**Background**

A rental firm supplies assembly machines to loudspeaker factories, by the season. Its customers screw long sound-bar housings together by hand, slowly and with uneven torque. The firm wants an automatic screw fastening gantry machine for a bench. Its units are moved often, set up by strangers and run into their end stops.

**Goals**

- Drive all 16 screws of a housing within 45 s, loading not counted.
- Drive M3 thread-forming screws (cross recess PH1, heads up to 5.6 mm) at 0.2 to 1.6 N m.
- Carry 8 kg of work, and 3 kg of tool on a screwing head, screwdriver included.
- Travel at 800 mm/s horizontally and 300 mm/s vertically, and survive a full-speed run into any horizontal end stop.
- Nothing on a head may sink when power or air fails.
- Let the renter's fitter reach drives and electrics with ordinary keys.

**Constraints**

- The housing is ABS, 1,028 mm long, with a flat base of 972 x 124 mm. Its end caps are 168 mm wide and hang 41 mm below the base. At the middle of the underside is a slot 8.2 mm wide and 22 mm long, front to back.
- Screws sit 100, 200, 350 and 440 mm each side of the middle, in two rows 90 mm apart. Pilots are 2.5 mm, with 4.5 mm mouths.
- One operator loads by hand from the front.
- Bench space: 1,700 mm wide, 800 mm deep, 1,000 mm high. Mass: 150 kg at most.
- Supply: 230 V, 900 W; compressed air at 0.5 MPa. Dry indoor factory, two shifts.
- Emergency stop to ISO 13850.
- 100 machines a year, to order. It is a middle-priced product: cost matters, but less than downtime.
- The maker has a general machine and sheet-metal shop with welding and printing, and suppliers of castings, extrusions, mouldings, coatings, electronics and motion parts.

---

**How many heads, and what moves**

I start with the clock. One screw costs about 0.8 s to pick up, 1.4 s to cross and come down, 0.7 s to drive, 0.4 s to lift and 1.0 s to return: 4.3 s. A single head needs 16 x 4.3 = 69 s, which is too slow. Two heads need 8 x 4.3 s plus 1.6 s for clamping and the last return, about 36 s. So there are two heads, one for each half of the housing.

Either the beam travels over fixed work, or the work travels under a fixed beam. A travelling beam means about 13 kg of profile, 3.5 kg of rails and 17 kg of heads, some 34 kg. I estimate the table at 9.7 kg, so with 8 kg of work it is 17.7 kg. The table moves. It also brings the housing forward for loading, with the rear edge of its caps 74 mm in front of the bits.

One slide in the middle could carry the table, but a screw at 440 mm would then press on a 440 mm lever. I use two Y modules with their rails 574 mm apart, which leaves 177 mm at worst. Two rails under one plate fight each other, so the left slider guides the table and the right one holds it by bushes in slots, free by 1 mm each way along x.

The six axes are X and Z for each head, and two Y drives that the controller keeps in step.

**Belts across, screws down**

At 800 mm/s a 10 mm lead screw would turn at 4,800 rpm, too fast for a stepper. A 20-tooth pulley on a 5 mm pitch belt moves 100 mm a turn, so 480 rpm is enough. A 2.2 N m closed-loop stepper gives 2.2 / 0.0159 = 138 N at peak; I count on 80 N. A head with its 3 kg of tool is about 8.6 kg and needs 8.6 x 2.1 = 18 N for my timing. The harder case is the emergency stop: from 0.8 m/s in 0.1 s takes 69 N on X, and 142 N on Y from two motors that give 160 N.

Each belt strand is set to 70 N, half the peak pull, so the slack side stays just taut. The pulley therefore loads the motor's shaft with 140 N, 15 mm from its face and with no outboard bearing. The motor must be bought to that rating.

Z is different, because a belt lets go. With 100 mm a turn, a 0.3 N m brake would hold only 19 N. On a 10 mm lead ball screw it holds 2π x 0.3 / 0.01 = 188 N, against 43 N for 4.4 kg of slide and tool. The Z motor stands behind the screw, joined by a short belt. In line above it, motor and coupling would make the head about 70 mm taller, and lift the hose loop toward the 1,000 mm limit.

For crashes, X and Y have polyurethane buffers, 2 mm beyond each end of travel. One of 15 x 20 mm takes 3 J in 6 mm. A head brings ½ x 8.6 x 0.8² = 2.8 J, and the table ½ x 17.7 x 0.8² / 2 = 2.8 J to each module. A motor that still pushes with 138 N adds 0.8 J, and 3.6 J is too much for one buffer. So two stand side by side at both ends of each Y module and at the outer ends of X, and take 6 J. At the inner ends of X the belt's loop has room for only one. It is 15 x 30 mm and takes 4.5 J in 9 mm, against 2.8 + 1.2 = 4.0 J with the motor's push. Its length costs 10 mm of travel.

**Getting a screw into a 4.5 mm mouth**

Blow feeding would save the trips to the feeder, but it adds an escapement and a screw hose to each head, and 36 s is already fast enough. A screw presenter stands under each parked head, and a vacuum nozzle picks from it.

The Z screw could press the bit directly, but it can push 330 N. Instead the driver rides on its own short rail, pushed down 75 mm by a 10 mm bore cylinder. At 0.5 MPa that is 78.5 mm² x 0.5 = 39 N, set by a regulator, plus about 12 N of weight. Z follows the screw in while the air acts as the spring. The lower reed switch is set 3 mm below the piston's magnet, to report a screw left standing proud.

The errors add up: 0.1 mm at the locating pin, 0.1 mm between bit and sleeve, 0.03 mm at the sleeve, 0.2 mm round the screw's head and perhaps 0.05 mm from the axes. That is about 0.5 mm, where a 3 mm screw in a 4.5 mm mouth allows 0.75 mm. To hold this, driver clamp and nozzle holder share one 10 mm groove in the slide by 9.95 mm tongues.

**Frame and nest**

The beam is an aluminium extrusion, 112 mm high, with rail lands, belt channel and cable ducts in one section. From solid it would start as a 39 kg bar. Its 8 x 112 mm web alone, with both loaded heads at the middle, would sag 170 x 1,400³ / (48 x 69,000 x 0.94 x 10⁶) = 0.15 mm; the whole section sags less. With all 8.6 kg taken at the bit, 136 mm in front of the guide blocks' faces, each X block sees about 80 N of push or pull, and 21 N across.

The beam bolts between two milled columns, 30 mm thick and hollowed from outside for cables and bolt heads. They are bolted to the outer faces of the base's flanks, with dowels. The deck is 12 mm aluminium plate, about 13 kg; in steel of the same thickness it would add 25 kg and take the machine past 150 kg.

The nest is phenolic laminate, which is kind to ABS. The housing's caps hang 41 mm below its base, so the nest stops at 968 mm and its top lies 57 mm above the deck, which leaves 16 mm under the caps. Two pushers set the housing against front stops, a tapered pin in its slot sets it along x, and two air clamps hold it with 3 N m / 0.078 m = 38 N each. The raised nozzles pass 41 mm above the clamps, less the screw they carry.

At 100 a year I avoid moulds and castings. Three extrusion dies serve the beam, Y and Z profiles; seats for the rails are milled afterwards. Covers are laser-cut sheet, flat where possible. Brackets and slides are milled 6061, and the nozzle's sleeve and tip are turned stainless steel. Motors, guides, screws, cylinders, drivers, presenters and all electrics but one output board are bought, so the renter can stock spares.

**Lines, assembly and service**

Drives, supplies and valves lie on the base's floor under three lids. Cables climb inside the columns, run in the beam's duct and leave it at the middle into two drag chains. A wrapped bundle arches from each head to its driver. The table's hoses lie in a flat loop under each end of the nest.

The base is built first, with its electrics, then deck, skin and Y modules. The beam is fitted on the bench with rails, belts and carriages, then joined to the columns. Z modules, driver slides, nest, presenters and screen follow. X belts are tensioned by a screw in each column, Y belts by one in each rear plate. The beam's cover slides out sideways through notches in the columns, with the heads in place.

**Check against the brief**

- Bench space: met without a guard; about 1,545 wide from drag chain to screen, 690 deep over the air regulator and 890 high over the hose loop.
- Mass: about 130 kg by estimate, without a guard; to be weighed. Whether the other 20 kg are enough for the guard, the drivers' locks, the lifting points and the transport locks is to be worked out.
- 16 screws in 45 s: about 36 s by calculation; to be tested.
- Screw positions: within reach. Each bit covers 76 to 636 mm off the middle, and the rows need 203 of 300 mm in Y. At 200 mm in the rear row the vacuum hose may brush the clamp's arm; to be tested.
- Screw placement: not shown. About 0.5 of 0.75 mm leaves 0.25 mm for moulding and heat, but over 440 mm ABS grows 440 x 0.00009 x 10 = 0.4 mm in 10 K. How the controller must correct the positions for warm housings is to be worked out; then to be tested with moulded housings.
- Torque: the driver's clutch covers 0.2 to 1.6 N m. Whether 51 N keeps the bit in the recess at 1.6 N m is to be tested.
- Payloads: met for X, Y and Z by the forces above, not shown for the feed. Its cylinder lifts (78.5 - 12.6) x 0.5 = 33 N, and 3 kg of tool weigh 29 N. Friction and acceleration are to be worked out; they may call for a wider bore.
- Speeds: 800 mm/s met on paper. Z needs 1,800 rpm, where a stepper's torque has fallen; to be tested.
- End stops: met by calculation, even while the motors still push: 3.6 J on pairs of buffers that take 6 J, and 4.0 J on the inner X buffers, which take 4.5 J. Each kilogram of driver's lock adds 0.3 J, so the inner ones must be reckoned again with the locks. To be crash-tested before release.
- Nothing sinks: met for the Z slides once their brakes have closed, missed for the drivers. When the air is vented they sink up to 75 mm through their throttles. Before release each driver needs a lock that closes when power or air fails; its room and mass on the head are to be worked out.
- Emergency stop: the drives brake, and after 0.1 s the motors' power is cut and the air vented; to be tested against the standard.
- Power: the supplies' outputs total 890 W, so with losses full load would pass 900 W. What the cycle draws is to be worked out and measured; if it is too much, the drivers' currents must be limited.
- Air at 0.5 MPa: the cylinders' forces are reckoned at this full pressure, so losses in filter and valves come off them; to be tested.
- Service with ordinary keys: met for the X belts' tension and the electrics; reaching the nuts on the Y motors' ears to set their belts, and changing a belt in place, are to be tested.
- Two shifts: the life of belts, guides, ball screws, flexing hoses and the motors' loaded bearings is still to be calculated.
- Frequent moves: lifting points, and locks for heads and table in transport, aren't in the model yet and must be added.
- Cost: not costed; parts, dies and labour must be priced before release.

Three limits remain. Neither bit reaches a strip 152 mm wide at the middle. The controller must keep the heads 300 mm apart for their hose loops. And the machine has no guard or light curtain. Before release it must have its own interlocked guard, which keeps hands out until all axes and cylinders stand still, leaves the emergency stop and the screen outside, and fits the bench space and the 150 kg. The screen hangs where the guard's front would run, and may have to move. Neither the drivers' locks nor the guard is in the model yet.

design.py (build123d, millimetres) builds the pieces and their assembly, and ends with product, the parts list, where each made piece names the folder of its shop programs. Part 1 of 5:

FILE: design.py
"""Six-axis screw fastening gantry: two heads on one beam, over a long fixture that rides on two Y modules."""

import math
from collections import Counter
from functools import cache, partial

from build123d import *


# ---------------------------------------------------------------- Standards
PITCH = {3: 0.5, 4: 0.7, 5: 0.8, 8: 1.25}
TAP_DRILL = {3: 2.5, 4: 3.3, 5: 4.2, 8: 6.8}
CLEARANCE = {3: 3.4, 4: 4.5, 5: 5.5, 8: 9}  # ISO 273, medium
COUNTERBORE = {3: 6.5, 4: 8, 5: 10}
THREAD_DEPTH = {3: 8, 4: 10, 5: 12, 8: 18}
CAP_HEAD = {3: (5.5, 2.5), 4: (7, 3), 5: (8.5, 4), 8: (13, 6)}  # ISO 4762: head, key
SMALL_KEY = {3: 2, 4: 2.5, 5: 3}  # ISO 7380 and ISO 10642
CLINCH = {3: (4.2, 6.3, 1.5), 4: (5.4, 7.9, 2)}  # self-clinching nuts: hole, body, height
DOWEL_D, DOWEL_L, DOWEL_PRESS, DOWEL_SLIP = 6, 20, 5.98, 6.02  # ISO 2338 m6, and its two reamers
LEAD_IN, FINE_PITCH, INTERFERENCE = 0.5, 1, 0.01
SHEET = 1.5
SIDES = (-1, 1)  # left, right


def grid(first, second):
    return [(a, b) for a in first for b in second]


def about(half, middle=0):
    return middle - half, middle + half


def row(count, pitch, middle=0):
    return [middle + (k - (count - 1) / 2) * pitch for k in range(count)]


def shifted(spots, places):
    return [(a + u, b + v) for a, b in places for u, v in spots]


# ---------------------------------------------------------------- Base (heights from the tray's underside)
BASE_W, BASE_D, BASE_H, FOOT_H = 1400, 600, 120, 15
PLINTH_H, PLINTH_IN, BAND_H = 50, 5, 25
PLINTH_W = BASE_W - 2 * PLINTH_IN
SLOPE_FOOT = PLINTH_H + BAND_H
SLOPE_RISE = BASE_H - SHEET - SLOPE_FOOT  # at 45 degrees
SLOPE = Plane((0, SLOPE_RISE / 2, SLOPE_FOOT + SLOPE_RISE / 2), x_dir=(1, 0, 0), z_dir=(0, -1, 1))
BACK = BASE_D - SHEET
DECK_Z = FOOT_H + BASE_H
TRAY_T, TRAY_LIP = 2, 20
CHEEK_T, RIM = 25, 10
DECK_T, DECK_W, DECK_FRONT, SKIN_FRONT, FLANGE_END = 12, BASE_W - 2 * RIM - 1, 47, 45, 70
LEDGE = BASE_H - SHEET - DECK_T
LEDGE_X = BASE_W / 2 - 18
POST_D, POST_H = 22, LEDGE - TRAY_T
POSTS = grid(about(205), (85, 540))
CHEEK_FEET, CHEEK_TRAY_SCREWS, CHEEK_DECK_SCREWS = (85, 540), (30, 310), (100, 330, 560)
FEET = POSTS + grid(about(LEDGE_X), CHEEK_FEET)
TRAY_SCREWS = grid(about(LEDGE_X), CHEEK_TRAY_SCREWS)
DECK_SCREWS, DECK_SINK = POSTS + grid(about(LEDGE_X), CHEEK_DECK_SCREWS), 6.5
CHEEK_DOWEL_Y = 410  # squares the gantry to the deck
DECK_DOWELS = grid(about(LEDGE_X), (CHEEK_DOWEL_Y,))
CONSOLE_STUDS, CONSOLE_TAB, SMALL_WASHER = grid((*about(150), *about(510)), (60,)), (30, 8), (4.3, 9, 0.8)  # the band is bolted to tabs on the plinth
HATCHES = grid((about(150, -510), about(165), about(150, 510)), ((78, 235), (255, 468)))  # over the electrics
LID_BACK, LID_GAP, MIDDLE_LID, SIDE_LID = 486, 0.6, 186, 350  # three lids lie flush in the skin
CORNER_SCREW_X, FLANGE_SCREW_Y, LID_SCREWS_Y = 668, 58, (245, 477)
MIDDLE_LID_SCREWS, SIDE_LID_SCREWS = grid(about(176), LID_SCREWS_Y), [(CORNER_SCREW_X, FLANGE_SCREW_Y), *grid((420,), LID_SCREWS_Y)]
LID_SCREWS = MIDDLE_LID_SCREWS + [(s * x, y) for s in SIDES for x, y in SIDE_LID_SCREWS]
SKIN_SCREWS = grid(about(CORNER_SCREW_X), (588,)) + LID_SCREWS
LID_KNOB = (0, 200)
RIB_T, RIB_BACK, RIBS, RIB_HOLES = 10, 76, grid(about(22), (0,)), grid((0,), (54, 65))
AIR_SLOTS, AIR_SLOT = grid(row(7, 9, -270) + row(7, 9, 270), (150,)), (54, 5)  # the cooling air's way in
# The table's lines lie in a flat loop under each end of the nest, between a clip on the nest and one on the deck
NEST_CLIP, DECK_CLIP, LOOP_Y, LOOP_D, CLIP_REACH, CLIP_FOOT = (378, 228), (468, 497), 185, 14, 13, 2
HOSE_HOLES, SENSOR_WAYS, GROMMET_HOLE = grid(about(DECK_CLIP[0]), (560,)), grid(about(202), (165,)), 20
GROMMET_BORE, HOSE_BORE, LEAD_BORE = 11, 15, 3.2
BUTTON_D, STOP_D, BUTTON_PITCH = 19, 22, 41
BUTTONS = [(x, 0) for x in (*row(3, BUTTON_PITCH, -617), -2 * BUTTON_PITCH, -BUTTON_PITCH, BUTTON_PITCH, *row(3, BUTTON_PITCH, 617))]
PORT_Z, SERIAL_X, USB_X, ROCKER_X = 23, -468, 90, 612
SERIAL_PITCH, USB_PITCH, ROCKER_CUT = 25, 28, (28, 22)  # D-sub shell E, panel USB-A, KCD4
PORT_SCREWS = grid((*about(SERIAL_PITCH / 2, SERIAL_X), *about(USB_PITCH / 2, USB_X)), (PORT_Z,))

# Rear cover: (x, z) of what it carries
REAR_CHEEK_SCREWS, REAR_LIP_SCREWS = (25, 90), grid((*about(150), *about(540)), (13,))
REAR_SCREWS = grid(about(LEDGE_X), REAR_CHEEK_SCREWS) + REAR_LIP_SCREWS
INLET, FAN, BUZZER, REGULATOR, AIR_HOLE = (450, 60), (90, 63), (550, 60), (-410, 75), (-510, 75)
FEED_SOCKETS, FEED_SOCKET_D = grid(about(620), (60,)), 16
AIR_UNIT_W = 40
DUMP_VALVE, FEED_REGULATORS = (REGULATOR[0] - AIR_UNIT_W, REGULATOR[1]), grid(about(20, -20), (70,))
INLET_CUT, INLET_PITCH, FAN_PITCH, FAN_T, REGULATOR_PITCH = (28, 32), 40, 71.5, 25, 20
INLET_SCREWS = grid(about(INLET_PITCH / 2, INLET[0]), INLET[1:])
FAN_SCREWS = grid(about(FAN_PITCH / 2, FAN[0]), about(FAN_PITCH / 2, FAN[1]))
REGULATOR_HOLES = grid(about(REGULATOR_PITCH / 2), (0,))
REGULATOR_SCREWS = shifted(REGULATOR_HOLES, [REGULATOR, DUMP_VALVE])

# Units on the tray's floor: size and places
EAR, EAR_T = 6, 2
FLOOR_UNITS = {
    "drive": ((76, 106, 34), grid((-570, -470, -370, 370, 470, 570), (150,))),
    "controller": ((210, 120, 36), [(0, 150)]),
    "motor supply": ((225, 124, 41), [(155, 390)]),
    "logic supply": ((159, 97, 30), [(-155, 390)]),
    "driver supply": ((150, 65, 40), grid(about(540), (365,))),
    "valve island": ((130, 70, 56), [(-430, 480)]),
    "ejector": ((20, 64, 44), grid(about(580), (545,))),
}
UNIT_SCREWS = [(x, y + s * (size[1] / 2 + EAR)) for size, places in FLOOR_UNITS.values() for x, y in places for s in SIDES]
VENTED, SILENCER = ("valve island", "ejector"), (12, 12)  # these blow off under the tray
DIN_RAILS, DIN_LENGTH, DIN_H = [(455, 480), (-70, 495)], 190, 7.5  # EN 60715 TS35: one for the mains, one for 24 and 48 V
DIN_HOLES = grid(about(88), (0,))
DIN_SCREWS = shifted(DIN_HOLES, DIN_RAILS)
DIN_UNITS = {  # size, strip, and places along it
    "contactor": ((45, 58, 57), 0, (-56, -10)),
    "terminals": ((62, 48, 40), 0, (46,)),
    "relay": ((45, 80, 76), 1, (-55,)),
    "fuses": ((96, 58, 45), 1, (25,)),
}
# Each wall round the mains has an earth point of its own, masked against paint
TRAY_EARTH, FRONT_EARTH, REAR_EARTH, DECK_EARTH, CHEEK_EARTH = (400, 560), (0, -21), (350, 89), (560, 530), (380, 60)
TOOTHED_WASHER, LUG_L = (4.3, 8, 0.8), 16
LANE_Y, LANE, LANE_WALL, LANE_DIVIDER = 268, (1180, 80, 20), 2, 20  # the wiring duct
LANE_SCREWS = grid(row(3, 570), (LANE_Y,))
BOARD, BOARD_AT = (90, 70, 1.6), (-16, 390)
BOARD_HOLES, OUTPUT_PITCH = grid(about(40), about(30)), 9
BOARD_PLUGS = {"supply": (-29, -27), "control": (17, -27),
               **{name: (k * OUTPUT_PITCH, 27) for name, k in (("brake 1", -3.5), ("ejector 1", -2.5), ("valves", 0), ("ejector 2", 2.5), ("brake 2", 3.5))}}
STANDOFFS, STANDOFF_D, STANDOFF_H = [(BOARD_AT[0] + x, BOARD_AT[1] + y) for x, y in BOARD_HOLES], 4.2, 8

# ---------------------------------------------------------------- Guides
# rail: width, height, pitch, screw, depth of its counterbore; block: width, length, top, underside, holes, thread depth
GUIDES = {
    "MGN12H": dict(rail=(12, 8, 25, 3, 4.5), block=(27, 45.4, 13, 3, grid(about(10), about(10)), 3.5)),
    "MGN15H": dict(rail=(15, 10, 40, 3, 4.5), block=(32, 58.8, 16, 4, grid(about(12.5), about(12.5)), 4)),
    "EGH15SA": dict(rail=(15, 12.5, 60, 4, 5.3), block=(34, 40, 24, 4.5, grid(about(13), (0,)), 6)),
}
Z_GUIDE_H, Y_GUIDE_H, X_GUIDE_H = (guide["block"][2] for guide in GUIDES.values())
X_RAIL_L, Y_RAIL_L, Z_RAIL_L = 1396, 440, 170

# ---------------------------------------------------------------- Belt drives of X and Y
MOTOR_W, MOTOR_PILOT, MOTOR_HOLES = 57, 38.1, grid(about(23.57), about(23.57))  # NEMA 23
MOTOR_EAR, MOTOR_HOLE_D, MOTOR_WALL = 5, 5.1, 5  # its ears have plain holes; the wall that it hangs on
SHAFT_D, SHAFT_L, SHAFT_FLAT = 8, 21, 3.5
LONG_MOTOR, SHORT_MOTOR, ENCODER_L = 96, 62, 20
TEETH, BELT_PITCH, BELT_W, BELT_T = 20, 5, 15, 1.7  # HTD 5M: 100 mm a turn
PULLEY_D, PULLEY_FLANGE, PULLEY_H, PULLEY_LIFT, PULLEY_GROOVE = 30.7, 35, 18, 1, 3.1
BELT_LIFT = PULLEY_LIFT + (PULLEY_H - BELT_W) / 2
SET_SCREW_SIDES = ("+X", "+Y")  # one on the shaft's flat, one across it
X_SPAN, Y_SPAN = 650, 475  # belts 1400-5M and 1050-5M
TAKE_UP, SLOT_W, PILOT_SLOT_W = 3, CLEARANCE[5], 38.4  # the motors slide in slots to tension their belts
YOKE_W, YOKE_BAR, YOKE_LEG_T, YOKE_H = 56, 9, 4, 10  # an M4 screw draws each motor outward by the bar across its outer ears
INNER_EARS, OUTER_EARS = MOTOR_HOLES[::2], MOTOR_HOLES[1::2]
IDLER_BEARING, IDLER_LIP_D = (8, 22, 7), 19  # two 608
CIRCLIP, CIRCLIP_GROOVE = (18, 23, 1), 1.1  # DIN 472, 22 x 1
SLEEVE_FLANGE, SLEEVE_BORE = (12, 2.5), 5.3
SLEEVE_D, SLEEVE_H = 7.99, 16.3  # ends under the upper ring, so that the screw clamps both rings
IDLER_TOP = SLEEVE_FLANGE[1] + 2 * IDLER_BEARING[2]
GRIP_W, GRIP_L, GRIP_H, GRIP_GROOVE = 9, 26, 14, (3.2, 2.2)
GRIP_HOLES = grid((-1,), about(7.5))
GRIPS_X = (PULLEY_D / 2 - GRIP_W / 2, PULLEY_D / 2 + BELT_T + GRIP_W / 2)  # one in the belt's teeth, one on its back
GRIP_SCREWS = [(x + u, v) for x in GRIPS_X for u, v in GRIP_HOLES]
GRIP_LIFT = YOKE_LEG_T + 0.5  # over the yoke and the heads of the motor's screws
GRIP_TOP = GRIP_LIFT + GRIP_H
# Polyurethane buffers, struck end-on: diameter, height. The first takes 3 J in 6 mm and stands in pairs; X's inner one takes 4.5 J in 9 mm.
# X and Y have room for that beyond the gap
BUFFER, INNER_BUFFER, Z_BUFFER, FEED_BUFFER, BUFFER_STUD, BUFFER_GAP = (15, 20), (15, 30), (15, 10), (10, 10), 6, 2
ANVIL, ANVIL_HOLES = (15, 22, 16), grid((0,), about(5.5))  # what a long buffer meets
SENSOR_POST, SENSOR_HOLES, SENSOR_BASE, SENSOR_H, SENSOR_GAP = (16, 24, 18), grid((0,), about(8.5)), 2, 11, 18
FLAG_T, FLAG_W, FLAG_BLADE, FLAG_FOOT, FLAG_HOLES = 1, 9, 11.5, 22, grid((11, 17.5), (0,))

# ---------------------------------------------------------------- Y modules (y from the profile's front end)
Y_MODULE_X, Y_FRONT, Y_TRAVEL = 287, 56, 300
Y_W, Y_L, Y_H, END_PLATE_T, Y_COVER_T = 125, 536, 30, 8, 3
Y_FLOOR, Y_WALL, Y_WALL_H, Y_BOSS_X, Y_BOSS_H = 5, 4, 19.5, 42, 13
Y_END_SCREWS, Y_END_HOLES = grid(about(47), (8,)), grid(about(58), (25,))
Y_COVER_SCREWS_X = about(47)
Y_BODY_SCREWS, Y_BODY_SINK, Y_DOWELS = grid(about(51), (50, 440)), 5.5, grid((50,), (100, 400))
Y_RAIL_X, Y_BELT_X, Y_IDLER = -24, 13, 29
Y_SEAT, Y_SHOULDER = about(GUIDES["MGN15H"]["rail"][0] / 2, Y_RAIL_X), 1.5  # the rail lies on a milled seat, against a shoulder
SLIDER_W, SLIDER_L, SLIDER_T, SLIDER_Y, SLIDER_RISER, RISER_W = 150, 120, 8, 118, 15, 11
SLIDER_Z = Y_FLOOR + Y_GUIDE_H
Y_RAIL_MIDDLE = SLIDER_Y + Y_TRAVEL / 2
Y_BLOCKS = grid((Y_RAIL_X,), about(30))
Y_BUFFERS = grid(about(50), (0.5,))  # on both ends of two ribs under the slider
Y_ANVILS = grid(about(50), about((Y_TRAVEL + SLIDER_L + ANVIL[1]) / 2 + BUFFER[1] + BUFFER_GAP, Y_RAIL_MIDDLE))
Y_TENSIONER = (Y_BELT_X, Y_FLOOR + YOKE_H / 2)
Y_DECK_SCREWS = [*Y_BODY_SCREWS, (Y_BELT_X, Y_IDLER)]  # all pass through the profile into the deck
Y_GRIP_SCREWS = shifted(GRIP_SCREWS, [(Y_BELT_X, 0)])
RISER_SCREWS = grid(about((SLIDER_W - RISER_W) / 2), about(45))
Y_SENSOR = (202, 130)  # on the deck

# ---------------------------------------------------------------- Fixture (y from its front edge)
TABLE_FRONT, TABLE_Z = 50, DECK_Z + SLIDER_Z + SLIDER_RISER
TABLE_W, TABLE_D, TABLE_T = 732, 235, 6
NEST_W, NEST_T, NOTCH_D, NOTCHES = 968, 15, 28, ((-205, -70), (88, 205))
TABLE_SLIDERS = grid(about(Y_MODULE_X), (Y_FRONT + SLIDER_Y - TABLE_FRONT,))
# The left slider guides the table. The right one holds it by bushes in slots, under wave washers, and so floats along x
TABLE_SCREWS, TABLE_SLOTS = (shifted(RISER_SCREWS, [slider]) for slider in TABLE_SLIDERS)
FLOAT, FLOAT_SLOT_W, WAVE_WASHER, WAVE_ROOM = 2, 8.02, (8.4, 15, 0.5), 0.7
BUSH_D, BUSH_L, BUSH_FLANGE, BUSH_POCKET = 7.99, TABLE_T + WAVE_ROOM, (14, 2), (18, 7)
TABLE_KEY_WAYS = shifted(Y_GRIP_SCREWS, TABLE_SLIDERS)  # to the belt clamps' screws
TABLE_FLAG_SCREWS = [(s * (Y_SENSOR[0] - x), Y_SENSOR[1] - TABLE_FRONT) for s in SIDES for x, _ in FLAG_HOLES]
NEST_SCREWS, NEST_DOWELS = grid((-330, -120, 120, 330), (45, 125)), grid(about(160), (110,))
STOP_BLOCK, STOP_BLOCKS_X, STOP_BLOCK_HOLES = (55, 20, 15), (-425, 59, 425), grid(about(17), (0,))
CLAMP_X, CLAMP_Y, CLAMP_BODY, CLAMP_HOLES = 274, 187, (39, 50, 37), grid(about(15), about(20))
CLAMP_PIVOT, CLAMP_OPEN, LEVER_T, LEVER_L = (-18, 53), 50, 10, 64
FORK_W, FORK_T, FORK_BAR, FORK_TIP, PRONG_W = 94, 8, (38, 54), 96, 17
FORK_SCREWS = grid((0,), (-42, -50))
PAD, PAD_REACH = (14, 30, 14), 78
PADS = grid(about((FORK_W - PRONG_W) / 2), (-PAD_REACH,))
PAD_HOLES = grid((0,), about(8))
PAD_SCREWS = [(x + u, y + v) for x, y in PADS for u, v in PAD_HOLES]
PUSHER_X, PUSHER_Y, PUSHER_STROKE = 451, 186, 10  # y: the face of the cylinder's plate
PUSHER_BODY, PUSHER_HOLES = (40, 40, 44), grid(about(15), (27,))
PUSH_BLOCK, PUSH_SHOE, SHOE_OFFSET, PUSH_LIFT = (38, 12, 45), (70, 20, 17), 16, 1
PUSH_SCREWS = grid(about(11), (PUSH_SHOE[2] / 2,))
BAR_L, BAR_W, BAR_H, BAR_END, SPEAKER_H = 972, 124, 13, 28, 26  # the sound bar that is worked on
BAR_Y = STOP_BLOCK[1] + BAR_W / 2
BAR_SCREWS = grid((-440, -350, -200, -100, 100, 200, 350, 440), about(45))
BOSS_TOP, PILOT_MOUTH = BAR_H + 3, 4.5  # M3 screws form their own threads in its bosses
PIN_D, PIN_LAND, PIN_H, PIN_TIP, PIN_SHANK = 8, 3, 9, 2, 12  # a tapered pin in the slot under the work sets it along x

# ---------------------------------------------------------------- Screw presenters (y from the front face)
PRESENTER_X, PRESENTER_Y = 601, 296
PRESENTER_W, PRESENTER_D, PRESENTER_H, PRESENTER_STEP, PRESENTER_FOOT = 134, 190, 153, (62, 70), 6
PRESENTER_FEET = grid(about(52), (14, 176))
STAND_W, STAND_Y, STAND_T = 150, (-28, 215), 10
STAND_SCREWS, STAND_SETTING, WASHER = grid(about(55), (204,)), 6, (5.3, 10, 1)  # slots set the pick point under the bit

# ---------------------------------------------------------------- Beam (y from the rail seats, z from its middle)
BEAM_Y, BEAM_Z, BEAM_H, BEAM_D = 450, 453, 112, 70
BEAM_LIP, CHANNEL_W, CHANNEL_D, CHANNEL_FLOOR = (22, 2.5), 57, 18, 8
BEAM_HOLLOW_H, BEAM_WALL, DUCT, DUCT_Y, DUCT_Z = 60, 4, (24, 18), 41, 43
BEAM_PORTS = grid((21,), about(46)) + grid((61,), about(44))
CABLE_SLOT = (56, 22)
X_RAIL_Z, X_IDLER = 36, 20
X_SEAT, X_SHOULDER = X_RAIL_Z + GUIDES["EGH15SA"]["rail"][0] / 2, 2  # each rail lies on a milled seat, against a shoulder
X_SENSORS, X_SENSOR_Y = (-622, 642), 20  # behind the parked heads
BEAM_COVER_H, BEAM_COVER_RETURN, BEAM_COVER_SCREWS = 85, 9.5, about(25)
COVER_POST, COVER_POST_L, MAGNET = (0, 14), 55, (25, 7)  # a pot magnet on a post steadies the cover at its middle
HEAD_X, X_TRAVEL = 636, 560
CARRIAGE_ENDS, CARRIAGE_T, CARRIAGE_RISER, X_GRIP_Y = (-61, 51), 10, 24, -7  # from the head's middle, outward
X_BLOCKS = grid(about(X_RAIL_Z), about(36, sum(CARRIAGE_ENDS) / 2))
X_GRIP_SCREWS = shifted(GRIP_SCREWS, [(0, X_GRIP_Y)])
# The inner stop stands in the belt's loop, and meets an anvil on the carriage's back
X_ANVIL = (-4, CARRIAGE_ENDS[1] - ANVIL[1] / 2)
X_STOP_Y = HEAD_X - X_TRAVEL - X_IDLER + X_ANVIL[1] - ANVIL[1] / 2 - BUFFER_GAP - INNER_BUFFER[1]
X_STOP_FOOT, X_STOP_UPRIGHT, X_STOP_HOLES, X_STOP_BUFFER = (34, 17), (12, 40), grid((0,), about(5.5, -23)), (0, 33.5)
CARRIAGE_SCREWS = grid(about((BEAM_H - RISER_W) / 2), about(13))
CARRIAGE_DOWELS = grid(about((BEAM_H - RISER_W) / 2), (0,))
SPACER_H = CHANNEL_D + X_GUIDE_H - GRIP_TOP
CHAIN_W, CHAIN_H, CHAIN_R, CHAIN_LINK, CHAIN_WALL, CHAIN_FLOOR = 42, 24, 59, 25, 5, 3
CHAIN_START, CHAIN_LOOP, CHAIN_END = 30, 35, 15  # from the beam's middle; outside and inside the head's middle
CHAIN_SCREWS = grid((CHAIN_START + 6,), about(18.5))

# ---------------------------------------------------------------- Columns (y from the front edge, z from the foot)
COLUMN_Y, COLUMN_Z = 406, FOOT_H + PLINTH_H
COLUMN_T, COLUMN_D, COLUMN_H, COLUMN_WEB = 30, 124, 447, 10
COLUMN_POCKET = ((31, 114), (8, 441))
FOOT_BOLTS, FOOT_DOWELS, DOWEL_PROUD = grid((40, 105), (17, 48)), grid((40, 105), (32.5,)), 6
CABLE_Y = BEAM_Y + DUCT_Y
CABLE_WAY, CABLE_WAY_D = (CABLE_Y - COLUMN_Y, 32.5), 25
CABLE_WINDOWS, CABLE_WINDOW = grid(CABLE_WAY[:1], (42, 418)), (24, 44, 8)
BEAM_BOLTS = [(BEAM_Y - COLUMN_Y + y, BEAM_Z - COLUMN_Z + z) for y, z in BEAM_PORTS]
BEAM_DOWELS = grid((19,), about(34))
HEAD_DOWELS = shifted(BEAM_DOWELS, [(BEAM_Y - COLUMN_Y, BEAM_Z - COLUMN_Z)])
X_TENSIONER = (BEAM_Y + CHANNEL_D - YOKE_H / 2 - COLUMN_Y, BEAM_Z - COLUMN_Z)
END_BUFFERS = grid((BEAM_Y - X_GUIDE_H - CARRIAGE_T / 2 - COLUMN_Y,), about(12, BEAM_Z - COLUMN_Z))
END_BUFFER_SINK = HEAD_X + CARRIAGE_ENDS[1] + BUFFER_GAP + BUFFER[1] - BASE_W / 2
COVER_WAYS, COVER_WAY = grid((0,), about(BEAM_COVER_H / 2 - 4, BEAM_Z - COLUMN_Z)), (12, 10)  # the beam's cover slides out through them
REAR_WAY_Z, SCREEN_WAY_Z, SIDE_WAY_X, SIDE_WAY_D = 300, 210, (COLUMN_T + COLUMN_WEB) / 2, 14
COLUMN_COVER_Y, COLUMN_COVER_W, COLUMN_COVER_SCREWS = 73, 102, grid(about(46), row(3, 195))

# ---------------------------------------------------------------- Z modules (y from the profile's back, z from its lower end)
HEAD_Y, HEAD_Z, Z_TRAVEL = BEAM_Y - X_GUIDE_H - CARRIAGE_RISER, 343, 100
Z_W, Z_D, Z_L, Z_FLOOR, Z_WALL, Z_LIP, Z_COVER_W = 114, 52, 300, 6, 4, 7, 78
Z_PORTS = grid(about(52), (-6,)) + grid(about(53.5), (-46,))
Z_BODY_SCREWS = [(x, BEAM_Z - HEAD_Z + z) for z, x in CARRIAGE_SCREWS]
Z_BODY_DOWELS = [(x, BEAM_Z - HEAD_Z + z) for z, x in CARRIAGE_DOWELS]
Z_KEY_WAYS = [(s * x, BEAM_Z - HEAD_Z - s * z) for s in SIDES for z, x in X_GRIP_SCREWS]  # to the belt clamps' screws
Z_RAIL_X, Z_RAIL_MIDDLE = 32, 135
Z_SEAT, Z_GROOVE = Z_FLOOR - 1, (13, 184)  # each rail lies in a milled groove, against its outer wall
Z_STOP, Z_STOP_POSTS = (-33, -32), (40, 25)  # buffers on posts, from the foot plate and from the bracket
X_FLAG_X, X_FLAG_Z, X_FLAG_HOLES, X_FLAG_BLADE = 36, 25, grid(about(5), (0,)), -26
SCREW_Y, SCREW_D, LEAD = -25, 12, 10  # ball screw 1210
NUT_D, NUT_L, NUT_FLANGE = 24, 30, (40, 30, 10)
NUT_HOLES = grid(about(16 * math.cos(math.pi / 4)), about(16 * math.sin(math.pi / 4)))
FIXED_BEARING, LOOSE_BEARING, END_FLOAT = (10, 26, 8), (8, 16, 5), 1  # a pair of 6000, one 688
BRAKE_D, BRAKE_H, BRAKE_HOLES = 36, 20, grid(about(14.5), (0,))
Z_CARRIAGE_Z, Z_CARRIAGE_W, Z_CARRIAGE_H, Z_CARRIAGE_T, Z_CARRIAGE_SINK = 185, 97, 62, 28, 11
EAR_W, EAR_L, EAR_H = 8.5, 17, 10
Z_BLOCK_Y = -Z_SEAT - Z_GUIDE_H
Z_SENSOR = (33, -21)
BRACKET_TOP, BRACKET_W, BRACKET_H, BRACKET_FRONT, SHELF_W, SHELF_T = 279, 92, 27, -44, 60, 6
BRACKET_SCREWS = grid(about(22), (-15,))
BEARING_TOP = BRACKET_TOP + 0.2  # the rings stand proud, so that the cap clamps them
SCREW_SHOULDER = BEARING_TOP - 2 * FIXED_BEARING[2]
CAP, CAP_BORE, CAP_HOLES = (44, 34, 3), 22, grid(about(16), about(11))
Z_SPAN, Z_PULLEY_D, Z_PULLEY_FLANGE, Z_PULLEY_H, Z_PULLEY_Z = 57, 18.3, 23, 14, 285  # belt 174-3M, 1 to 1
Z_BELT_W, Z_BELT_T = 9, 1.2
HOOD_W, HOOD_D, HOOD_H = 110, 66, 92
HOOD_SCREWS_X, HOOD_WAYS, HOOD_WAY_D, HOOD_WAY_BORE = about(12), grid(about(40), (-14,)), 16, 13
TOP_Z = Z_L + END_PLATE_T
CHAIN_Y = CABLE_Y - HEAD_Y
CHAIN_PLATE_T, CHAIN_PLATE_SCREWS, CHAIN_END_SCREWS = 3, grid(about(8), (52,)), grid((0,), about(18.5, CHAIN_Y))
HOLDER_AT, HOLDER_HOLES = (40, 30), grid((0,), about(22))  # the bundle's holder

# ---------------------------------------------------------------- Driver slides (z from the middle of the Z plate's bar)
PLATE_W, PLATE_H, PLATE_T, STEM_W, STEM_END = 112, 62, 10, 56, -140
PLATE_Y = Z_BLOCK_Y - Z_CARRIAGE_T - EAR_H
PLATE_SCREWS = grid(about(44), about(20))
FEED_RAIL_MIDDLE, FEED_BLOCKS, FEED_STROKE = -54, grid((0,), (7, -39)), 75
SLIDE_W, SLIDE_T, SLIDE_SINK, SLIDE_Z, SLIDE_EAR = 28, 8, 3, (-185, 28), (-31, -19)
TONGUE, GROOVE = (9.95, 1), (10, 1.2)  # one groove along the slide keeps the driver's saddle and the nozzle's holder in line
FEED_STOP, FEED_STOP_BUFFER = (12, 22, 20), (0, 15)  # the slide's right ear runs between two buffers
FEED_STOPS = grid((22,), (SLIDE_EAR[0] - FEED_STROKE - FEED_BUFFER[1] - FEED_STOP[1] / 2, SLIDE_EAR[1] + FEED_BUFFER[1] + FEED_STOP[1] / 2))
PEN_X, PEN_D, PEN_L, PEN_STROKE = -24, 12, 126, 80  # the piston stops short of both caps
PEN_Y = -Z_GUIDE_H - SLIDE_T / 2  # from the Z plate's face
PEN_BRACKET, PEN_SHELF, PEN_BRACKET_SCREWS = (18, 25, 20), 4, grid(about(4.5), (-15,))
JOINT_L = 22
FILTER_HOLES = about(10)
BIT_REACH = 25  # from the slide's face to the bit
GRIP_D, COLLAR_W, COLLAR_H, COLLAR_GAP, COLLAR_FLANGE, COLLAR_CROWN = 38, 62, 36, 0.5, 9, 24
COLLAR_SCREWS, SADDLE_WEB = grid(about(26), about(10)), 5
DRIVER_Z = -123
HOLDER_W, HOLDER_H, HOLDER_ARM, HOLDER_BACK = 22, 51, 8, 11
HOLDER_SCREWS, HOLDER_SINK = grid((0,), (17, 34)), 6.5
NOZZLE_DROP, NOZZLE_TRAVEL = 27, 10  # the sleeve's lower end under the holder; how far it retreats
NOZZLE_D, NOZZLE_NECK, NOZZLE_STEM, RUNNING = 12, 9.5, 8, 0.05
NOZZLE_STEPS = (40, 60, 77)  # spring seat, stop shoulder, top
NOZZLE_BORE, NOZZLE_ROOM, NOZZLE_PORT_Z, NOZZLE_FLAT = 5.2, (7, 39), 11, 6.5
NOZZLE_HEAD = (16, 16)  # its flat is wider than the gasket of the vacuum fitting
CLIP_GROOVE, CLIP_D, CLIP_T = 9, 18.5, 1.1  # DIN 6799
CLIP_SEAT = about((CLIP_T + 0.05) / 2, NOZZLE_DROP + HOLDER_ARM + CLIP_T / 2)
TIP_D, TIP_L, TIP_COLLAR, TIP_THREAD, TIP_RELIEF, TIP_BORE, TIP_MOUTH = 8, 23, (10, 3), 6, (6.6, 2), 4.5, (6, 4)
TIP_LEAD_IN = 7.2
SPRING_WIRE, SPRING_D, SPRING_COILS, SPRING_FREE = 0.7, 11.6, 9, 50
SPRING_FITTED = NOZZLE_DROP + HOLDER_H - HOLDER_ARM - NOZZLE_STEPS[0]

# ---------------------------------------------------------------- Screen (from the middle of the box's face)
BOX_W, BOX_H, BOX_D, BOX_R, BOX_RETURN, BOX_CAP_T, BOX_BACK_T = 258, 216, 88, 3, 15, 2, 3
BOX_TAB, BOX_CAP_SCREWS, BOX_BACK_SCREWS = (26, 83), grid((32, 78), about(97.5)), grid(about(105), about(97.5))
PANEL, PANEL_CUT, PANEL_DEPTH, DISPLAY = (200, 146, 6), (192, 138), 30, (154, 88)  # 7 inch touch panel
HOOKS_X, HOOK_Y, HOOK, HOOK_CLAW, JACK_Z, JACK_L = about(60), 18, (10, 8, 8), (8, 4, 3), 4, 25  # the panel's own clips
SCREEN_TURN, SWIVEL_Y, SCREEN_Z, SWIVEL = -60, 176, 358, (-42, 120)
KNUCKLE_W, KNUCKLE_H = 40, 30
KNUCKLE_SCREWS, SCREEN_WAY = grid(about(12), about(8)), (-42, -68)
ARM_W, ARM_H, ARM_END = 20, 40, 10
ARM_Z = SCREEN_Z - KNUCKLE_H / 2 - ARM_H / 2
ARM_BOLT_Y, ARM_BOLTS_Z = 11, about(11)
ARM_REACH = COLUMN_Y + ARM_BOLT_Y - SWIVEL_Y

# ---------------------------------------------------------------- Diameters of cables and hoses
MAINS, POWER, CONTROL, SIGNAL, CORE = 7, 6, 5, 3, 3
AIR, VACUUM, MAIN_AIR, WRAP, TIE = 4, 6, 8, 12, 2.5


# ================================================================ Features
def way(side):
    """The unit vector of "+X", "-Y" and so on."""
    return tuple(int(side[0] + "1") * (axis == side[1]) for axis in "XYZ")


def on(side, level, spots=((0, 0),)):
    """Places on the face at that level which looks toward side; spots give the other two coordinates, in x, y, z order."""
    k = "XYZ".index(side[1])
    return [Plane((*spot[:k], level, *spot[k:]), x_dir=way("+Y" if k == 0 else "+X"), z_dir=way(side)).location for spot in spots]


def block(x, y, z, mode=Mode.ADD):
    """A box between two values on each axis."""
    with Locations((min(x), min(y), min(z))):
        Box(*(max(span) - min(span) for span in (x, y, z)), align=Align.MIN, mode=mode)


def boss(places, d, height):
    with Locations(*places):
        Cylinder(d / 2, height, align=(Align.CENTER, Align.CENTER, Align.MIN))


def drill(places, d, depth):
    with Locations(*places):
        Cylinder(d / 2, depth, align=(Align.CENTER, Align.CENTER, Align.MAX), mode=Mode.SUBTRACT)


def sink(places, d, mouth):
    """A 90 degree cone from the mouth down to d."""
    with Locations(*places):
        Cone(d / 2, mouth / 2, (mouth - d) / 2, align=(Align.CENTER, Align.CENTER, Align.MAX), mode=Mode.SUBTRACT)


def tap(places, m, depth=None):
    """Blind threads, drilled three pitches deeper."""
    depth = depth or THREAD_DEPTH[m]
    drill(places, TAP_DRILL[m], depth + 3 * PITCH[m])
    drill(places, m, depth)


def counterbore(places, m, depth, through):
    drill(places, CLEARANCE[m], through)
    drill(places, COUNTERBORE[m], depth)


def countersink(places, m, through):
    drill(places, CLEARANCE[m], through)
    sink(places, CLEARANCE[m], 2.24 * m)


def seat(places, d, depth):
    """Close bores with a lead-in."""
    drill(places, d, depth)
    sink(places, d, d + 2 * LEAD_IN)


def pad(places, width, height, radius, depth, mode=Mode.ADD):
    """Rounded rectangles that stand out of a face."""
    with BuildSketch(*places) as outline:
        RectangleRounded(width, height, radius)
    extrude(outline.sketch, depth, mode=mode)


def pocket(places, width, height, radius, depth):
    pad(places, width, height, radius, -depth, Mode.SUBTRACT)


def window(level, x, y, radius, depth):
    """A pocket from above, between two values on x and two on y."""
    pocket(on("+Z", level, [(sum(x) / 2, sum(y) / 2)]), max(x) - min(x), max(y) - min(y), radius, depth)


def slot(places, travel, width, depth, turn=90):
    with BuildSketch(*places) as outline:
        SlotCenterToCenter(travel, width, rotation=turn)
    extrude(outline.sketch, -depth, mode=Mode.SUBTRACT)


def dowel_holes(places, depth, slot_depth=None, turn=0):
    """A reamed hole for the first dowel; for the second, a slot that points at the first."""
    seat(places[:1], DOWEL_SLIP, depth)
    slot(places[1:], 2, DOWEL_SLIP, slot_depth or depth, turn)


def motor_slots(place, depth):
    """A NEMA 23 face, drawn out along the place's y."""
    slot([place], TAKE_UP, PILOT_SLOT_W, depth)
    slot([place * Pos(*spot) for spot in MOTOR_HOLES], TAKE_UP, SLOT_W, depth)


def profile(plane, corners):
    """A sketch through corners; a third number rounds that corner."""
    with BuildSketch(plane) as outline:
        Polygon(*(corner[:2] for corner in corners), align=None)
        for u, v, radius in (corner for corner in corners if len(corner) == 3):
            fillet(outline.vertices().sort_by_distance((u, v, 0))[0], radius)
    return outline.sketch


def both_sides(half):
    """The corners of an outline, from those of its right half."""
    return half + [(-corner[0], *corner[1:]) for corner in reversed(half)]


def folded(plane, corners, t=SHEET, radius=None):
    """The section of a bent sheet: corners trace one face, and the metal lies to their left."""
    radius = radius or t
    line = [Vector(corner) for corner in corners]
    lefts = [Vector(0, 0, 1).cross(b - a).normalized() for a, b in zip(line, line[1:])]
    near, far = [corners[0]], [tuple(line[0] + lefts[0] * t)[:2]]
    for p, a, b in zip(line[1:], lefts, lefts[1:]):
        q, outside = p + (a + b) * (t / (1 + a.dot(b))), a.cross(b).Z > 0
        near.append((p.X, p.Y, radius + t * outside))
        far.append((q.X, q.Y, radius + t * (not outside)))
    return profile(plane, [*near, corners[-1], tuple(line[-1] + lefts[-1] * t)[:2], *reversed(far)])


def turned(corners):
    """A body of revolution about z, through (radius, z)."""
    revolve(profile(Plane.XZ, corners), Axis.Z)


def hexagon(level, flats, height, mode=Mode.ADD):
    with BuildSketch(Plane.XY.offset(level)) as outline:
        RegularPolygon(flats / 2, 6, major_radius=False)
    extrude(outline.sketch, height, mode=mode)


def rail_holes(kind, length, middle=0):
    pitch = GUIDES[kind]["rail"][2]
    return row(int((length - 16) // pitch) + 1, pitch, middle)


def rail_seat(kind):
    """The height at which a rail's screws bear."""
    _, height, _, _, sunk = GUIDES[kind]["rail"]
    return height - sunk


def block_holes(kind, places=((0, 0),)):
    return shifted(GUIDES[kind]["block"][4], places)


# ================================================================ Base
Y_ORIGINS = grid(about(Y_MODULE_X), (Y_FRONT,))
MODULE_SCREWS = shifted(Y_DECK_SCREWS, Y_ORIGINS)
MODULE_DOWELS = shifted(Y_DOWELS, Y_ORIGINS)
# The Y motors hang in bays that are open to the rear, where they come out
MOTOR_BAYS = [(about(MOTOR_W / 2 + 2, x + Y_BELT_X), (y + Y_IDLER + Y_SPAN - 44, BASE_D + 10)) for x, y in Y_ORIGINS]
PRESENTER_ORIGINS = grid(about(PRESENTER_X), (PRESENTER_Y,))
FLOOR_NUTS = UNIT_SCREWS + DIN_SCREWS + LANE_SCREWS
KNEE = SLOPE_FOOT - SHEET * math.tan(math.radians(22.5))  # where the slope's inner face begins
DECK_THREADS = {
    3: shifted(SENSOR_HOLES, grid(about(Y_SENSOR[0]), Y_SENSOR[1:])),
    4: SKIN_SCREWS + grid(about(DECK_CLIP[0] - CLIP_REACH), DECK_CLIP[1:]),
    5: MODULE_SCREWS + shifted(STAND_SCREWS, PRESENTER_ORIGINS),
}


def make_tray():
    """The base's floor; its front wall is the plinth."""
    with BuildPart() as tray:
        extrude(folded(Plane.YZ, [(PLINTH_IN, PLINTH_H), (PLINTH_IN, 0), (BACK, 0), (BACK, TRAY_LIP)], TRAY_T), PLINTH_W / 2, both=True)
        cheeks = [about(CHEEK_T + 1, s * BASE_W / 2) for s in SIDES]
        for x in cheeks + [x for x, _ in MOTOR_BAYS]:  # gaps in the rear lip
            block(x, (BACK - 3 * TRAY_T, BACK), (0, TRAY_LIP), Mode.SUBTRACT)
        for x, z in CONSOLE_STUDS:
            block(about(CONSOLE_TAB[0] / 2, x), (PLINTH_IN, PLINTH_IN + TRAY_T), (PLINTH_H, z + CONSOLE_TAB[1]))
        drill(on("-Y", PLINTH_IN, CONSOLE_STUDS), CLEARANCE[5], TRAY_T)
        slot(on("+Z", TRAY_T, AIR_SLOTS), *AIR_SLOT, TRAY_T)
        drill(on("+Z", TRAY_T, [place for kind in VENTED for place in FLOOR_UNITS[kind][1]]), SILENCER[0] + 2, TRAY_T)
        pocket(on("-Y", PLINTH_IN, [(SERIAL_X, PORT_Z)]), 17.6, 9.6, 2, TRAY_T)
        pocket(on("-Y", PLINTH_IN, [(USB_X, PORT_Z)]), 15, 8, 1, TRAY_T)
        pocket(on("-Y", PLINTH_IN, [(ROCKER_X, PORT_Z)]), *ROCKER_CUT, 0.5, TRAY_T)
        drill(on("-Y", PLINTH_IN, PORT_SCREWS), CLEARANCE[3], TRAY_T)
        drill(on("+Y", BACK, REAR_LIP_SCREWS), CLINCH[4][0], TRAY_T)
        drill(on("+Z", TRAY_T, FLOOR_NUTS), CLINCH[4][0], TRAY_T)
        drill(on("+Z", TRAY_T, [TRAY_EARTH]), 4, TRAY_T)
        drill(on("+Z", TRAY_T, STANDOFFS), STANDOFF_D, TRAY_T)
        drill(on("+Z", TRAY_T, FEET), CLEARANCE[8], TRAY_T)
        drill(on("+Z", TRAY_T, TRAY_SCREWS), CLEARANCE[5], TRAY_T)
    return tray.part


def make_front_panel():
    """Band and slope; the top flange lies in the deck's rebate, under the skin."""
    top = BASE_H - SHEET
    with BuildPart() as panel:
        extrude(folded(Plane.YZ, [(FLANGE_END, top), (SLOPE_RISE, top), (0, SLOPE_FOOT), (0, PLINTH_H)]), BASE_W / 2, both=True)
        with Locations(*(SLOPE.location * Pos(s * BASE_W / 2, SLOPE_RISE / math.sqrt(2) - 2) for s in SIDES)):
            Box(BASE_W - DECK_W, FLANGE_END, FLANGE_END, align=(Align.CENTER, Align.MIN, Align.CENTER), mode=Mode.SUBTRACT)
        drill([SLOPE.location * Pos(*spot) for spot in BUTTONS], BUTTON_D + 0.3, SHEET)
        drill([SLOPE.location], STOP_D + 0.3, SHEET)  # IEC 60947-5-1 D22
        drill(on("+Z", top, grid(about(CORNER_SCREW_X), (FLANGE_SCREW_Y,))), CLEARANCE[5], SHEET)
        drill([SLOPE.location * Pos(*FRONT_EARTH)], 4, SHEET)  # under the stop's yellow disc
        drill(on("-Y", 0, CONSOLE_STUDS), 4, SHEET)
    return panel.part


def make_console_rib():
    """Hangs under the deck beside the emergency stop, and backs the slope against a blow"""
    nose = 8
    low = KNEE + nose - SHEET
    with BuildPart() as rib:
        extrude(profile(Plane.YZ, [(nose, low), (nose, low - 4), (RIB_BACK, low - 4, 3), (RIB_BACK, LEDGE), (SHEET + LEDGE - KNEE, LEDGE)]), RIB_T / 2, both=True)
        tap(on("+Z", LEDGE, RIB_HOLES), 4)
    return rib.part


def make_rear_cover():
    """The service cover"""
    with BuildPart() as cover:
        pad(on("+Y", 0, [(0, BASE_H / 2 + 1)]), PLINTH_W, BASE_H - 2, 2, SHEET)
        pocket(on("+Y", SHEET, [INLET]), *INLET_CUT, 2, SHEET)  # IEC 60320 C14 with fuse drawer
        slot(on("+Y", SHEET, grid(row(7, 9, FAN[0]), FAN[1:])), *AIR_SLOT, SHEET)
        drill(on("+Y", SHEET, REAR_SCREWS), CLEARANCE[5], SHEET)
        drill(on("+Y", SHEET, FAN_SCREWS + REGULATOR_SCREWS), CLEARANCE[4], SHEET)
        drill(on("+Y", SHEET, INLET_SCREWS), CLINCH[3][0], SHEET)
        drill(on("+Y", SHEET, [REAR_EARTH]), 4, SHEET)
        drill(on("+Y", SHEET, FEED_SOCKETS), FEED_SOCKET_D + 0.3, SHEET)
        drill(on("+Y", SHEET, [BUZZER, *FEED_REGULATORS]), STOP_D + 0.3, SHEET)
        drill(on("+Y", SHEET, [AIR_HOLE]), GROMMET_HOLE, SHEET)
    return cover.part


def make_left_cheek():
    """The base's flank: it carries the deck on a ledge and the column on its outer face."""
    inner, column = PLINTH_IN + TRAY_T + 0.5, [(COLUMN_Y, PLINTH_H)]
    with BuildPart() as cheek:
        extrude(profile(Plane.YZ, [(inner, TRAY_T, 3), (BACK, TRAY_T), (BACK, BASE_H), (SHEET + BASE_H - KNEE, BASE_H), (SHEET, KNEE, 3),
                                   (SHEET, PLINTH_H + 5), (inner, PLINTH_H + 5, 5.5)]), CHEEK_T, dir=way("+X"))
        block((0, PLINTH_IN), (0, BACK), (0, PLINTH_H), Mode.SUBTRACT)
        block((RIM, CHEEK_T), (0, BACK), (LEDGE, BASE_H), Mode.SUBTRACT)
        middle = (BASE_W / 2 - LEDGE_X,)
        tap(on("+Z", LEDGE, grid(middle, CHEEK_DECK_SCREWS)), 5)
        seat(on("+Z", LEDGE, grid(middle, (CHEEK_DOWEL_Y,))), DOWEL_PRESS, DOWEL_L / 2 + 3)
        tap(on("-Z", TRAY_T, grid(middle, CHEEK_TRAY_SCREWS)), 5)
        tap(on("-Z", TRAY_T, grid(middle, CHEEK_FEET)), 8)
        tap(on("+Y", BACK, grid(middle, REAR_CHEEK_SCREWS)), 4)
        tap(on("+X", CHEEK_T, [CHEEK_EARTH]), 4)
        drill(on("-X", 0, shifted(FOOT_BOLTS, column)), 8, CHEEK_T)
        seat(on("-X", 0, shifted(FOOT_DOWELS, column)), DOWEL_PRESS, CHEEK_T)
        drill(on("-X", 0, shifted([CABLE_WAY], column)), CABLE_WAY_D, CHEEK_T)
    return cheek.part


def make_right_cheek():
    with BuildPart() as cheek:
        mirror(make_left_cheek(), Plane.YZ)
    return cheek.part


def make_deck():
    """The plate under the stainless skin"""
    with BuildPart() as deck:
        block(about(DECK_W / 2), (DECK_FRONT, BACK - 0.5), (0, DECK_T))
        block(about(DECK_W / 2), (DECK_FRONT, FLANGE_END + 1), (DECK_T - SHEET, DECK_T), Mode.SUBTRACT)
        for x, y in HATCHES + MOTOR_BAYS:
            window(DECK_T, x, y, 6, DECK_T)
        drill(on("+Z", DECK_T, HOSE_HOLES + SENSOR_WAYS), GROMMET_HOLE + 8, DECK_T)
        counterbore(on("+Z", DECK_T, DECK_SCREWS), 5, DECK_SINK, DECK_T)
        counterbore(on("+Z", DECK_T, shifted(RIB_HOLES, RIBS)), 4, DECK_SINK, DECK_T)
        drill(on("+Z", DECK_T, [DECK_EARTH]), 4, DECK_T)
        seat(on("+Z", DECK_T, MODULE_DOWELS), DOWEL_PRESS, DECK_T)
        dowel_holes(on("-Z", 0, DECK_DOWELS), DECK_T)
        for m, spots in DECK_THREADS.items():
            drill(on("+Z", DECK_T, spots), m, DECK_T)
    return deck.part


def make_deck_skin():
    """What stays of the stainless top when its lids are off: the rear, and a strip under each Y module."""
    with BuildPart() as skin:
        pad(on("+Z", 0, [(0, (SKIN_FRONT + BACK - 0.5) / 2)]), DECK_W, BACK - 0.5 - SKIN_FRONT, 1.5, SHEET)
        lids = grid(((-BASE_W, -SIDE_LID), about(MIDDLE_LID), (SIDE_LID, BASE_W)), [(0, LID_BACK)])
        for x, y in lids + MOTOR_BAYS:
            window(SHEET, x, y, 2, SHEET)
        drill(on("+Z", SHEET, HOSE_HOLES + SENSOR_WAYS), GROMMET_HOLE, SHEET)
        drill(on("+Z", SHEET, MODULE_DOWELS), DOWEL_D + 1.2, SHEET)
        for m, spots in DECK_THREADS.items():
            drill(on("+Z", SHEET, spots), m + 1.2, SHEET)
    return skin.part


def make_lid(left, right, screws):
    """It slides out to the front."""
    back = LID_BACK - LID_GAP
    with BuildPart() as lid:
        pad(on("+Z", 0, [((left + right) / 2, (SKIN_FRONT + back) / 2)]), right - left, back - SKIN_FRONT, 1.5, SHEET)
        drill(on("+Z", SHEET, screws), 5.2, SHEET)
    return lid.part


def make_middle_lid():
    """A knob lifts it over the emergency stop."""
    return make_lid(*about(MIDDLE_LID - LID_GAP), [*MIDDLE_LID_SCREWS, LID_KNOB])


def make_side_lid():
    return make_lid(SIDE_LID + LID_GAP, DECK_W / 2, SIDE_LID_SCREWS)


def make_deck_post():
    """Leads the table's load from the deck into a foot"""
    with BuildPart() as post:
        boss(on("+Z", 0), POST_D, POST_H)
        tap(on("+Z", POST_H), 5)
        tap(on("-Z", 0), 8)
    return post.part


def make_presenter_stand():
    with BuildPart() as stand:
        pad(on("+Z", 0, [(0, sum(STAND_Y) / 2)]), STAND_W, STAND_Y[1] - STAND_Y[0], 3, STAND_T)
        slot(on("+Z", STAND_T, STAND_SCREWS), STAND_SETTING, CLEARANCE[5], STAND_T)
        countersink(on("-Z", 0, PRESENTER_FEET), 4, STAND_T)
    return stand.part


def make_output_board():
    """Switches the cylinders' valves, the ejectors and the brakes; its lamps are read with the middle lid off"""
    with BuildPart() as board:
        block(about(BOARD[0] / 2), about(BOARD[1] / 2), (0, BOARD[2]))
        drill(on("+Z", BOARD[2], BOARD_HOLES), 3.2, BOARD[2])
    return board.part


# ================================================================ Pieces that the axes share
def make_idler_sleeve():
    with BuildPart() as sleeve:
        boss(on("+Z", 0), SLEEVE_D, SLEEVE_H)
        chamfer(sleeve.edges().sort_by(Axis.Z)[-1], LEAD_IN)
        boss(on("+Z", 0), *SLEEVE_FLANGE)
        drill(on("-Z", 0), SLEEVE_BORE, SLEEVE_H)
    return sleeve.part


def make_idler_collar():
    """Leads the screw's force into the upper inner ring."""
    with BuildPart() as collar:
        boss(on("+Z", 0), *SLEEVE_FLANGE)
        drill(on("-Z", 0), SLEEVE_BORE, SLEEVE_FLANGE[1])
    return collar.part


def make_belt_clamp():
    """Five grooves take the belt's teeth; the plain back of a second clamp keeps them in."""
    width, depth = GRIP_GROOVE
    with BuildPart() as grip:
        block(about(GRIP_W / 2), about(GRIP_L / 2), (0, GRIP_H))
        with Locations(*((GRIP_W / 2, y, GRIP_H / 2) for y in row(5, BELT_PITCH))):
            Box(2 * depth, width, GRIP_H, mode=Mode.SUBTRACT)
        tap(on("+Z", GRIP_H, GRIP_HOLES), 3, 10)
    return grip.part


def make_anvil():
    width, length, height = ANVIL
    with BuildPart() as anvil:
        block(about(width / 2), about(length / 2), (0, height))
        drill(on("-Z", 0, ANVIL_HOLES), 4, height)
    return anvil.part

def make_sensor_post():
    width, length, height = SENSOR_POST
    with BuildPart() as post:
        block(about(width / 2), about(length / 2), (0, height))
        drill(on("+Z", height, SENSOR_HOLES), CLEARANCE[3], height)
    return post.part


def make_home_flag():
    """Its blade breaks the beam of a Y or Z home sensor."""
    with BuildPart() as flag:
        extrude(folded(Plane.XZ, [(-FLAG_T / 2, FLAG_BLADE), (-FLAG_T / 2, 0), (FLAG_FOOT, 0)], FLAG_T), FLAG_W / 2, both=True)
        drill(on("+Z", FLAG_T, FLAG_HOLES), CLEARANCE[3], FLAG_T)
    return flag.part


def make_x_flag():
    """Reaches from the head's back under the beam, and up into the home sensor."""
    reach = BEAM_Y + X_SENSOR_Y - HEAD_Y + FLAG_T / 2
    tip = BEAM_Z - BEAM_H / 2 - SENSOR_POST[2] - SENSOR_GAP + FLAG_BLADE - HEAD_Z - X_FLAG_Z
    left, right, web = X_FLAG_BLADE - 8, 10, -10
    with BuildPart() as flag:
        extrude(folded(Plane.YZ.offset(left), [(0, 6), (0, web), (reach, web), (reach, tip)], FLAG_T), right - left, dir=way("+X"))
        block((left, -right), (0, 3), (web, 6), Mode.SUBTRACT)
        block((X_FLAG_BLADE + 8, right), (reach - 3, reach), (web, tip), Mode.SUBTRACT)
        drill(on("+Y", FLAG_T, X_FLAG_HOLES), CLEARANCE[3], FLAG_T)
    return flag.part


# ================================================================ Y modules
def y_section():
    """As extruded, with a land from which the rail's seat is milled."""
    edge, wall, land = Y_W / 2, Y_W / 2 - Y_WALL, Y_FLOOR + Y_SHOULDER
    walls = both_sides([(Y_BOSS_X, Y_BOSS_H, 1), (wall, Y_BOSS_H, 1), (wall, Y_WALL_H, 1), (edge, Y_WALL_H, 1), (edge, 0, 0.5)])
    return profile(Plane.XZ, [*walls, (-Y_BOSS_X, land, 0.5), (Y_SEAT[1], land), (Y_SEAT[1], Y_FLOOR), (Y_BOSS_X, Y_FLOOR, 0.5)])


def make_y_profile():
    with BuildPart() as body:
        extrude(y_section(), Y_L, dir=way("+Y"))
        block(Y_SEAT, (0, Y_L), (Y_FLOOR, Y_FLOOR + Y_SHOULDER), Mode.SUBTRACT)
        motor_slots(Pos(Y_BELT_X, Y_IDLER + Y_SPAN, Y_FLOOR), Y_FLOOR)
        drill(on("+Z", Y_FLOOR, grid((Y_RAIL_X,), rail_holes("MGN15H", Y_RAIL_L, Y_RAIL_MIDDLE))), 3, Y_FLOOR)
        drill(on("+Z", Y_FLOOR, [(Y_BELT_X, Y_IDLER)]), CLEARANCE[5], Y_FLOOR)
        counterbore(on("+Z", Y_BOSS_H, Y_BODY_SCREWS), 5, Y_BODY_SINK, Y_BOSS_H)
        dowel_holes(on("+Z", Y_BOSS_H, Y_DOWELS), Y_BOSS_H, turn=90)
        countersink(on("-Z", 0, shifted(ANVIL_HOLES, Y_ANVILS)), 4, Y_BOSS_H)
        tap(on("-Y", 0, Y_END_SCREWS) + on("+Y", Y_L, Y_END_SCREWS), 5)
    return body.part


def make_y_end_plate():
    with BuildPart() as plate:
        extrude(profile(Plane.XZ, both_sides([(Y_W / 2, 0), (Y_W / 2, Y_H, 2)])), END_PLATE_T, dir=way("-Y"))
        drill(on("+Y", 0, Y_END_SCREWS), CLEARANCE[5], END_PLATE_T)
        drill(on("+Y", 0, Y_END_HOLES), CLEARANCE[3], END_PLATE_T)
        tap(on("+Z", Y_H, grid(Y_COVER_SCREWS_X, (-END_PLATE_T / 2,))), 3)
    return plate.part


def make_y_rear_plate():
    """The belt's tension screw bears on it"""
    with BuildPart() as plate:
        add(make_y_end_plate(), rotation=(0, 0, 180))
        drill(on("-Y", 0, [Y_TENSIONER]), CLEARANCE[5], END_PLATE_T)
    return plate.part


def make_tension_bar():
    """Lies under the Y motor's two outer screws"""
    with BuildPart() as bar:
        block(about(YOKE_W / 2), (YOKE_W / 2 - YOKE_BAR, YOKE_W / 2), (0, YOKE_H))
        drill(on("+Z", YOKE_H, OUTER_EARS), CLEARANCE[5], YOKE_H)
        drill(on("+Y", YOKE_W / 2, [(0, YOKE_H / 2)]), 4, YOKE_BAR)
    return bar.part


def make_y_cover():
    with BuildPart() as cover:
        pad(on("+Z", 0), Y_W - 2, Y_L + 2 * END_PLATE_T, 2, Y_COVER_T)
        drill(on("+Z", Y_COVER_T, grid(Y_COVER_SCREWS_X, about((Y_L + END_PLATE_T) / 2))), 3.8, Y_COVER_T)
    return cover.part


def make_y_slider():
    """Passes under the module's cover and rises beside it to the table"""
    with BuildPart() as slider:
        block(about(SLIDER_W / 2), about(SLIDER_L / 2), (0, SLIDER_RISER))
        block(about(SLIDER_W / 2 - RISER_W), about(SLIDER_L / 2), (SLIDER_T, SLIDER_RISER), Mode.SUBTRACT)
        block((Y_BELT_X - 20, Y_BELT_X + 28), about(SLIDER_L / 2), (0, GRIP_TOP - Y_GUIDE_H), Mode.SUBTRACT)  # the belt's way
        pocket(on("-Z", 0, grid((Y_BELT_X,), about(SLIDER_L / 2))), 30, 14, 5.5, PULLEY_LIFT + PULLEY_H + 1 - Y_GUIDE_H)  # clears the wheels while a buffer gives
        for x, z in Y_BUFFERS:
            block(about(BUFFER[0] / 2, x), about(SLIDER_L / 2), (z - BUFFER[0] / 2, 0))
        tap(on("-Y", -SLIDER_L / 2, Y_BUFFERS) + on("+Y", SLIDER_L / 2, Y_BUFFERS), 4, BUFFER_STUD + 1)
        tap(on("-Y", -SLIDER_L / 2, grid(about((SLIDER_W - RISER_W) / 2), (SLIDER_RISER / 2,))), 4, 7)  # spare threads
        counterbore(on("+Z", SLIDER_T, block_holes("MGN15H", Y_BLOCKS)), 3, 3.2, SLIDER_T)
        counterbore(on("+Z", SLIDER_T, Y_GRIP_SCREWS), 3, 3.2, SLIDER_T)
        drill(on("+Z", SLIDER_RISER, RISER_SCREWS), 5, SLIDER_RISER)
    return slider.part
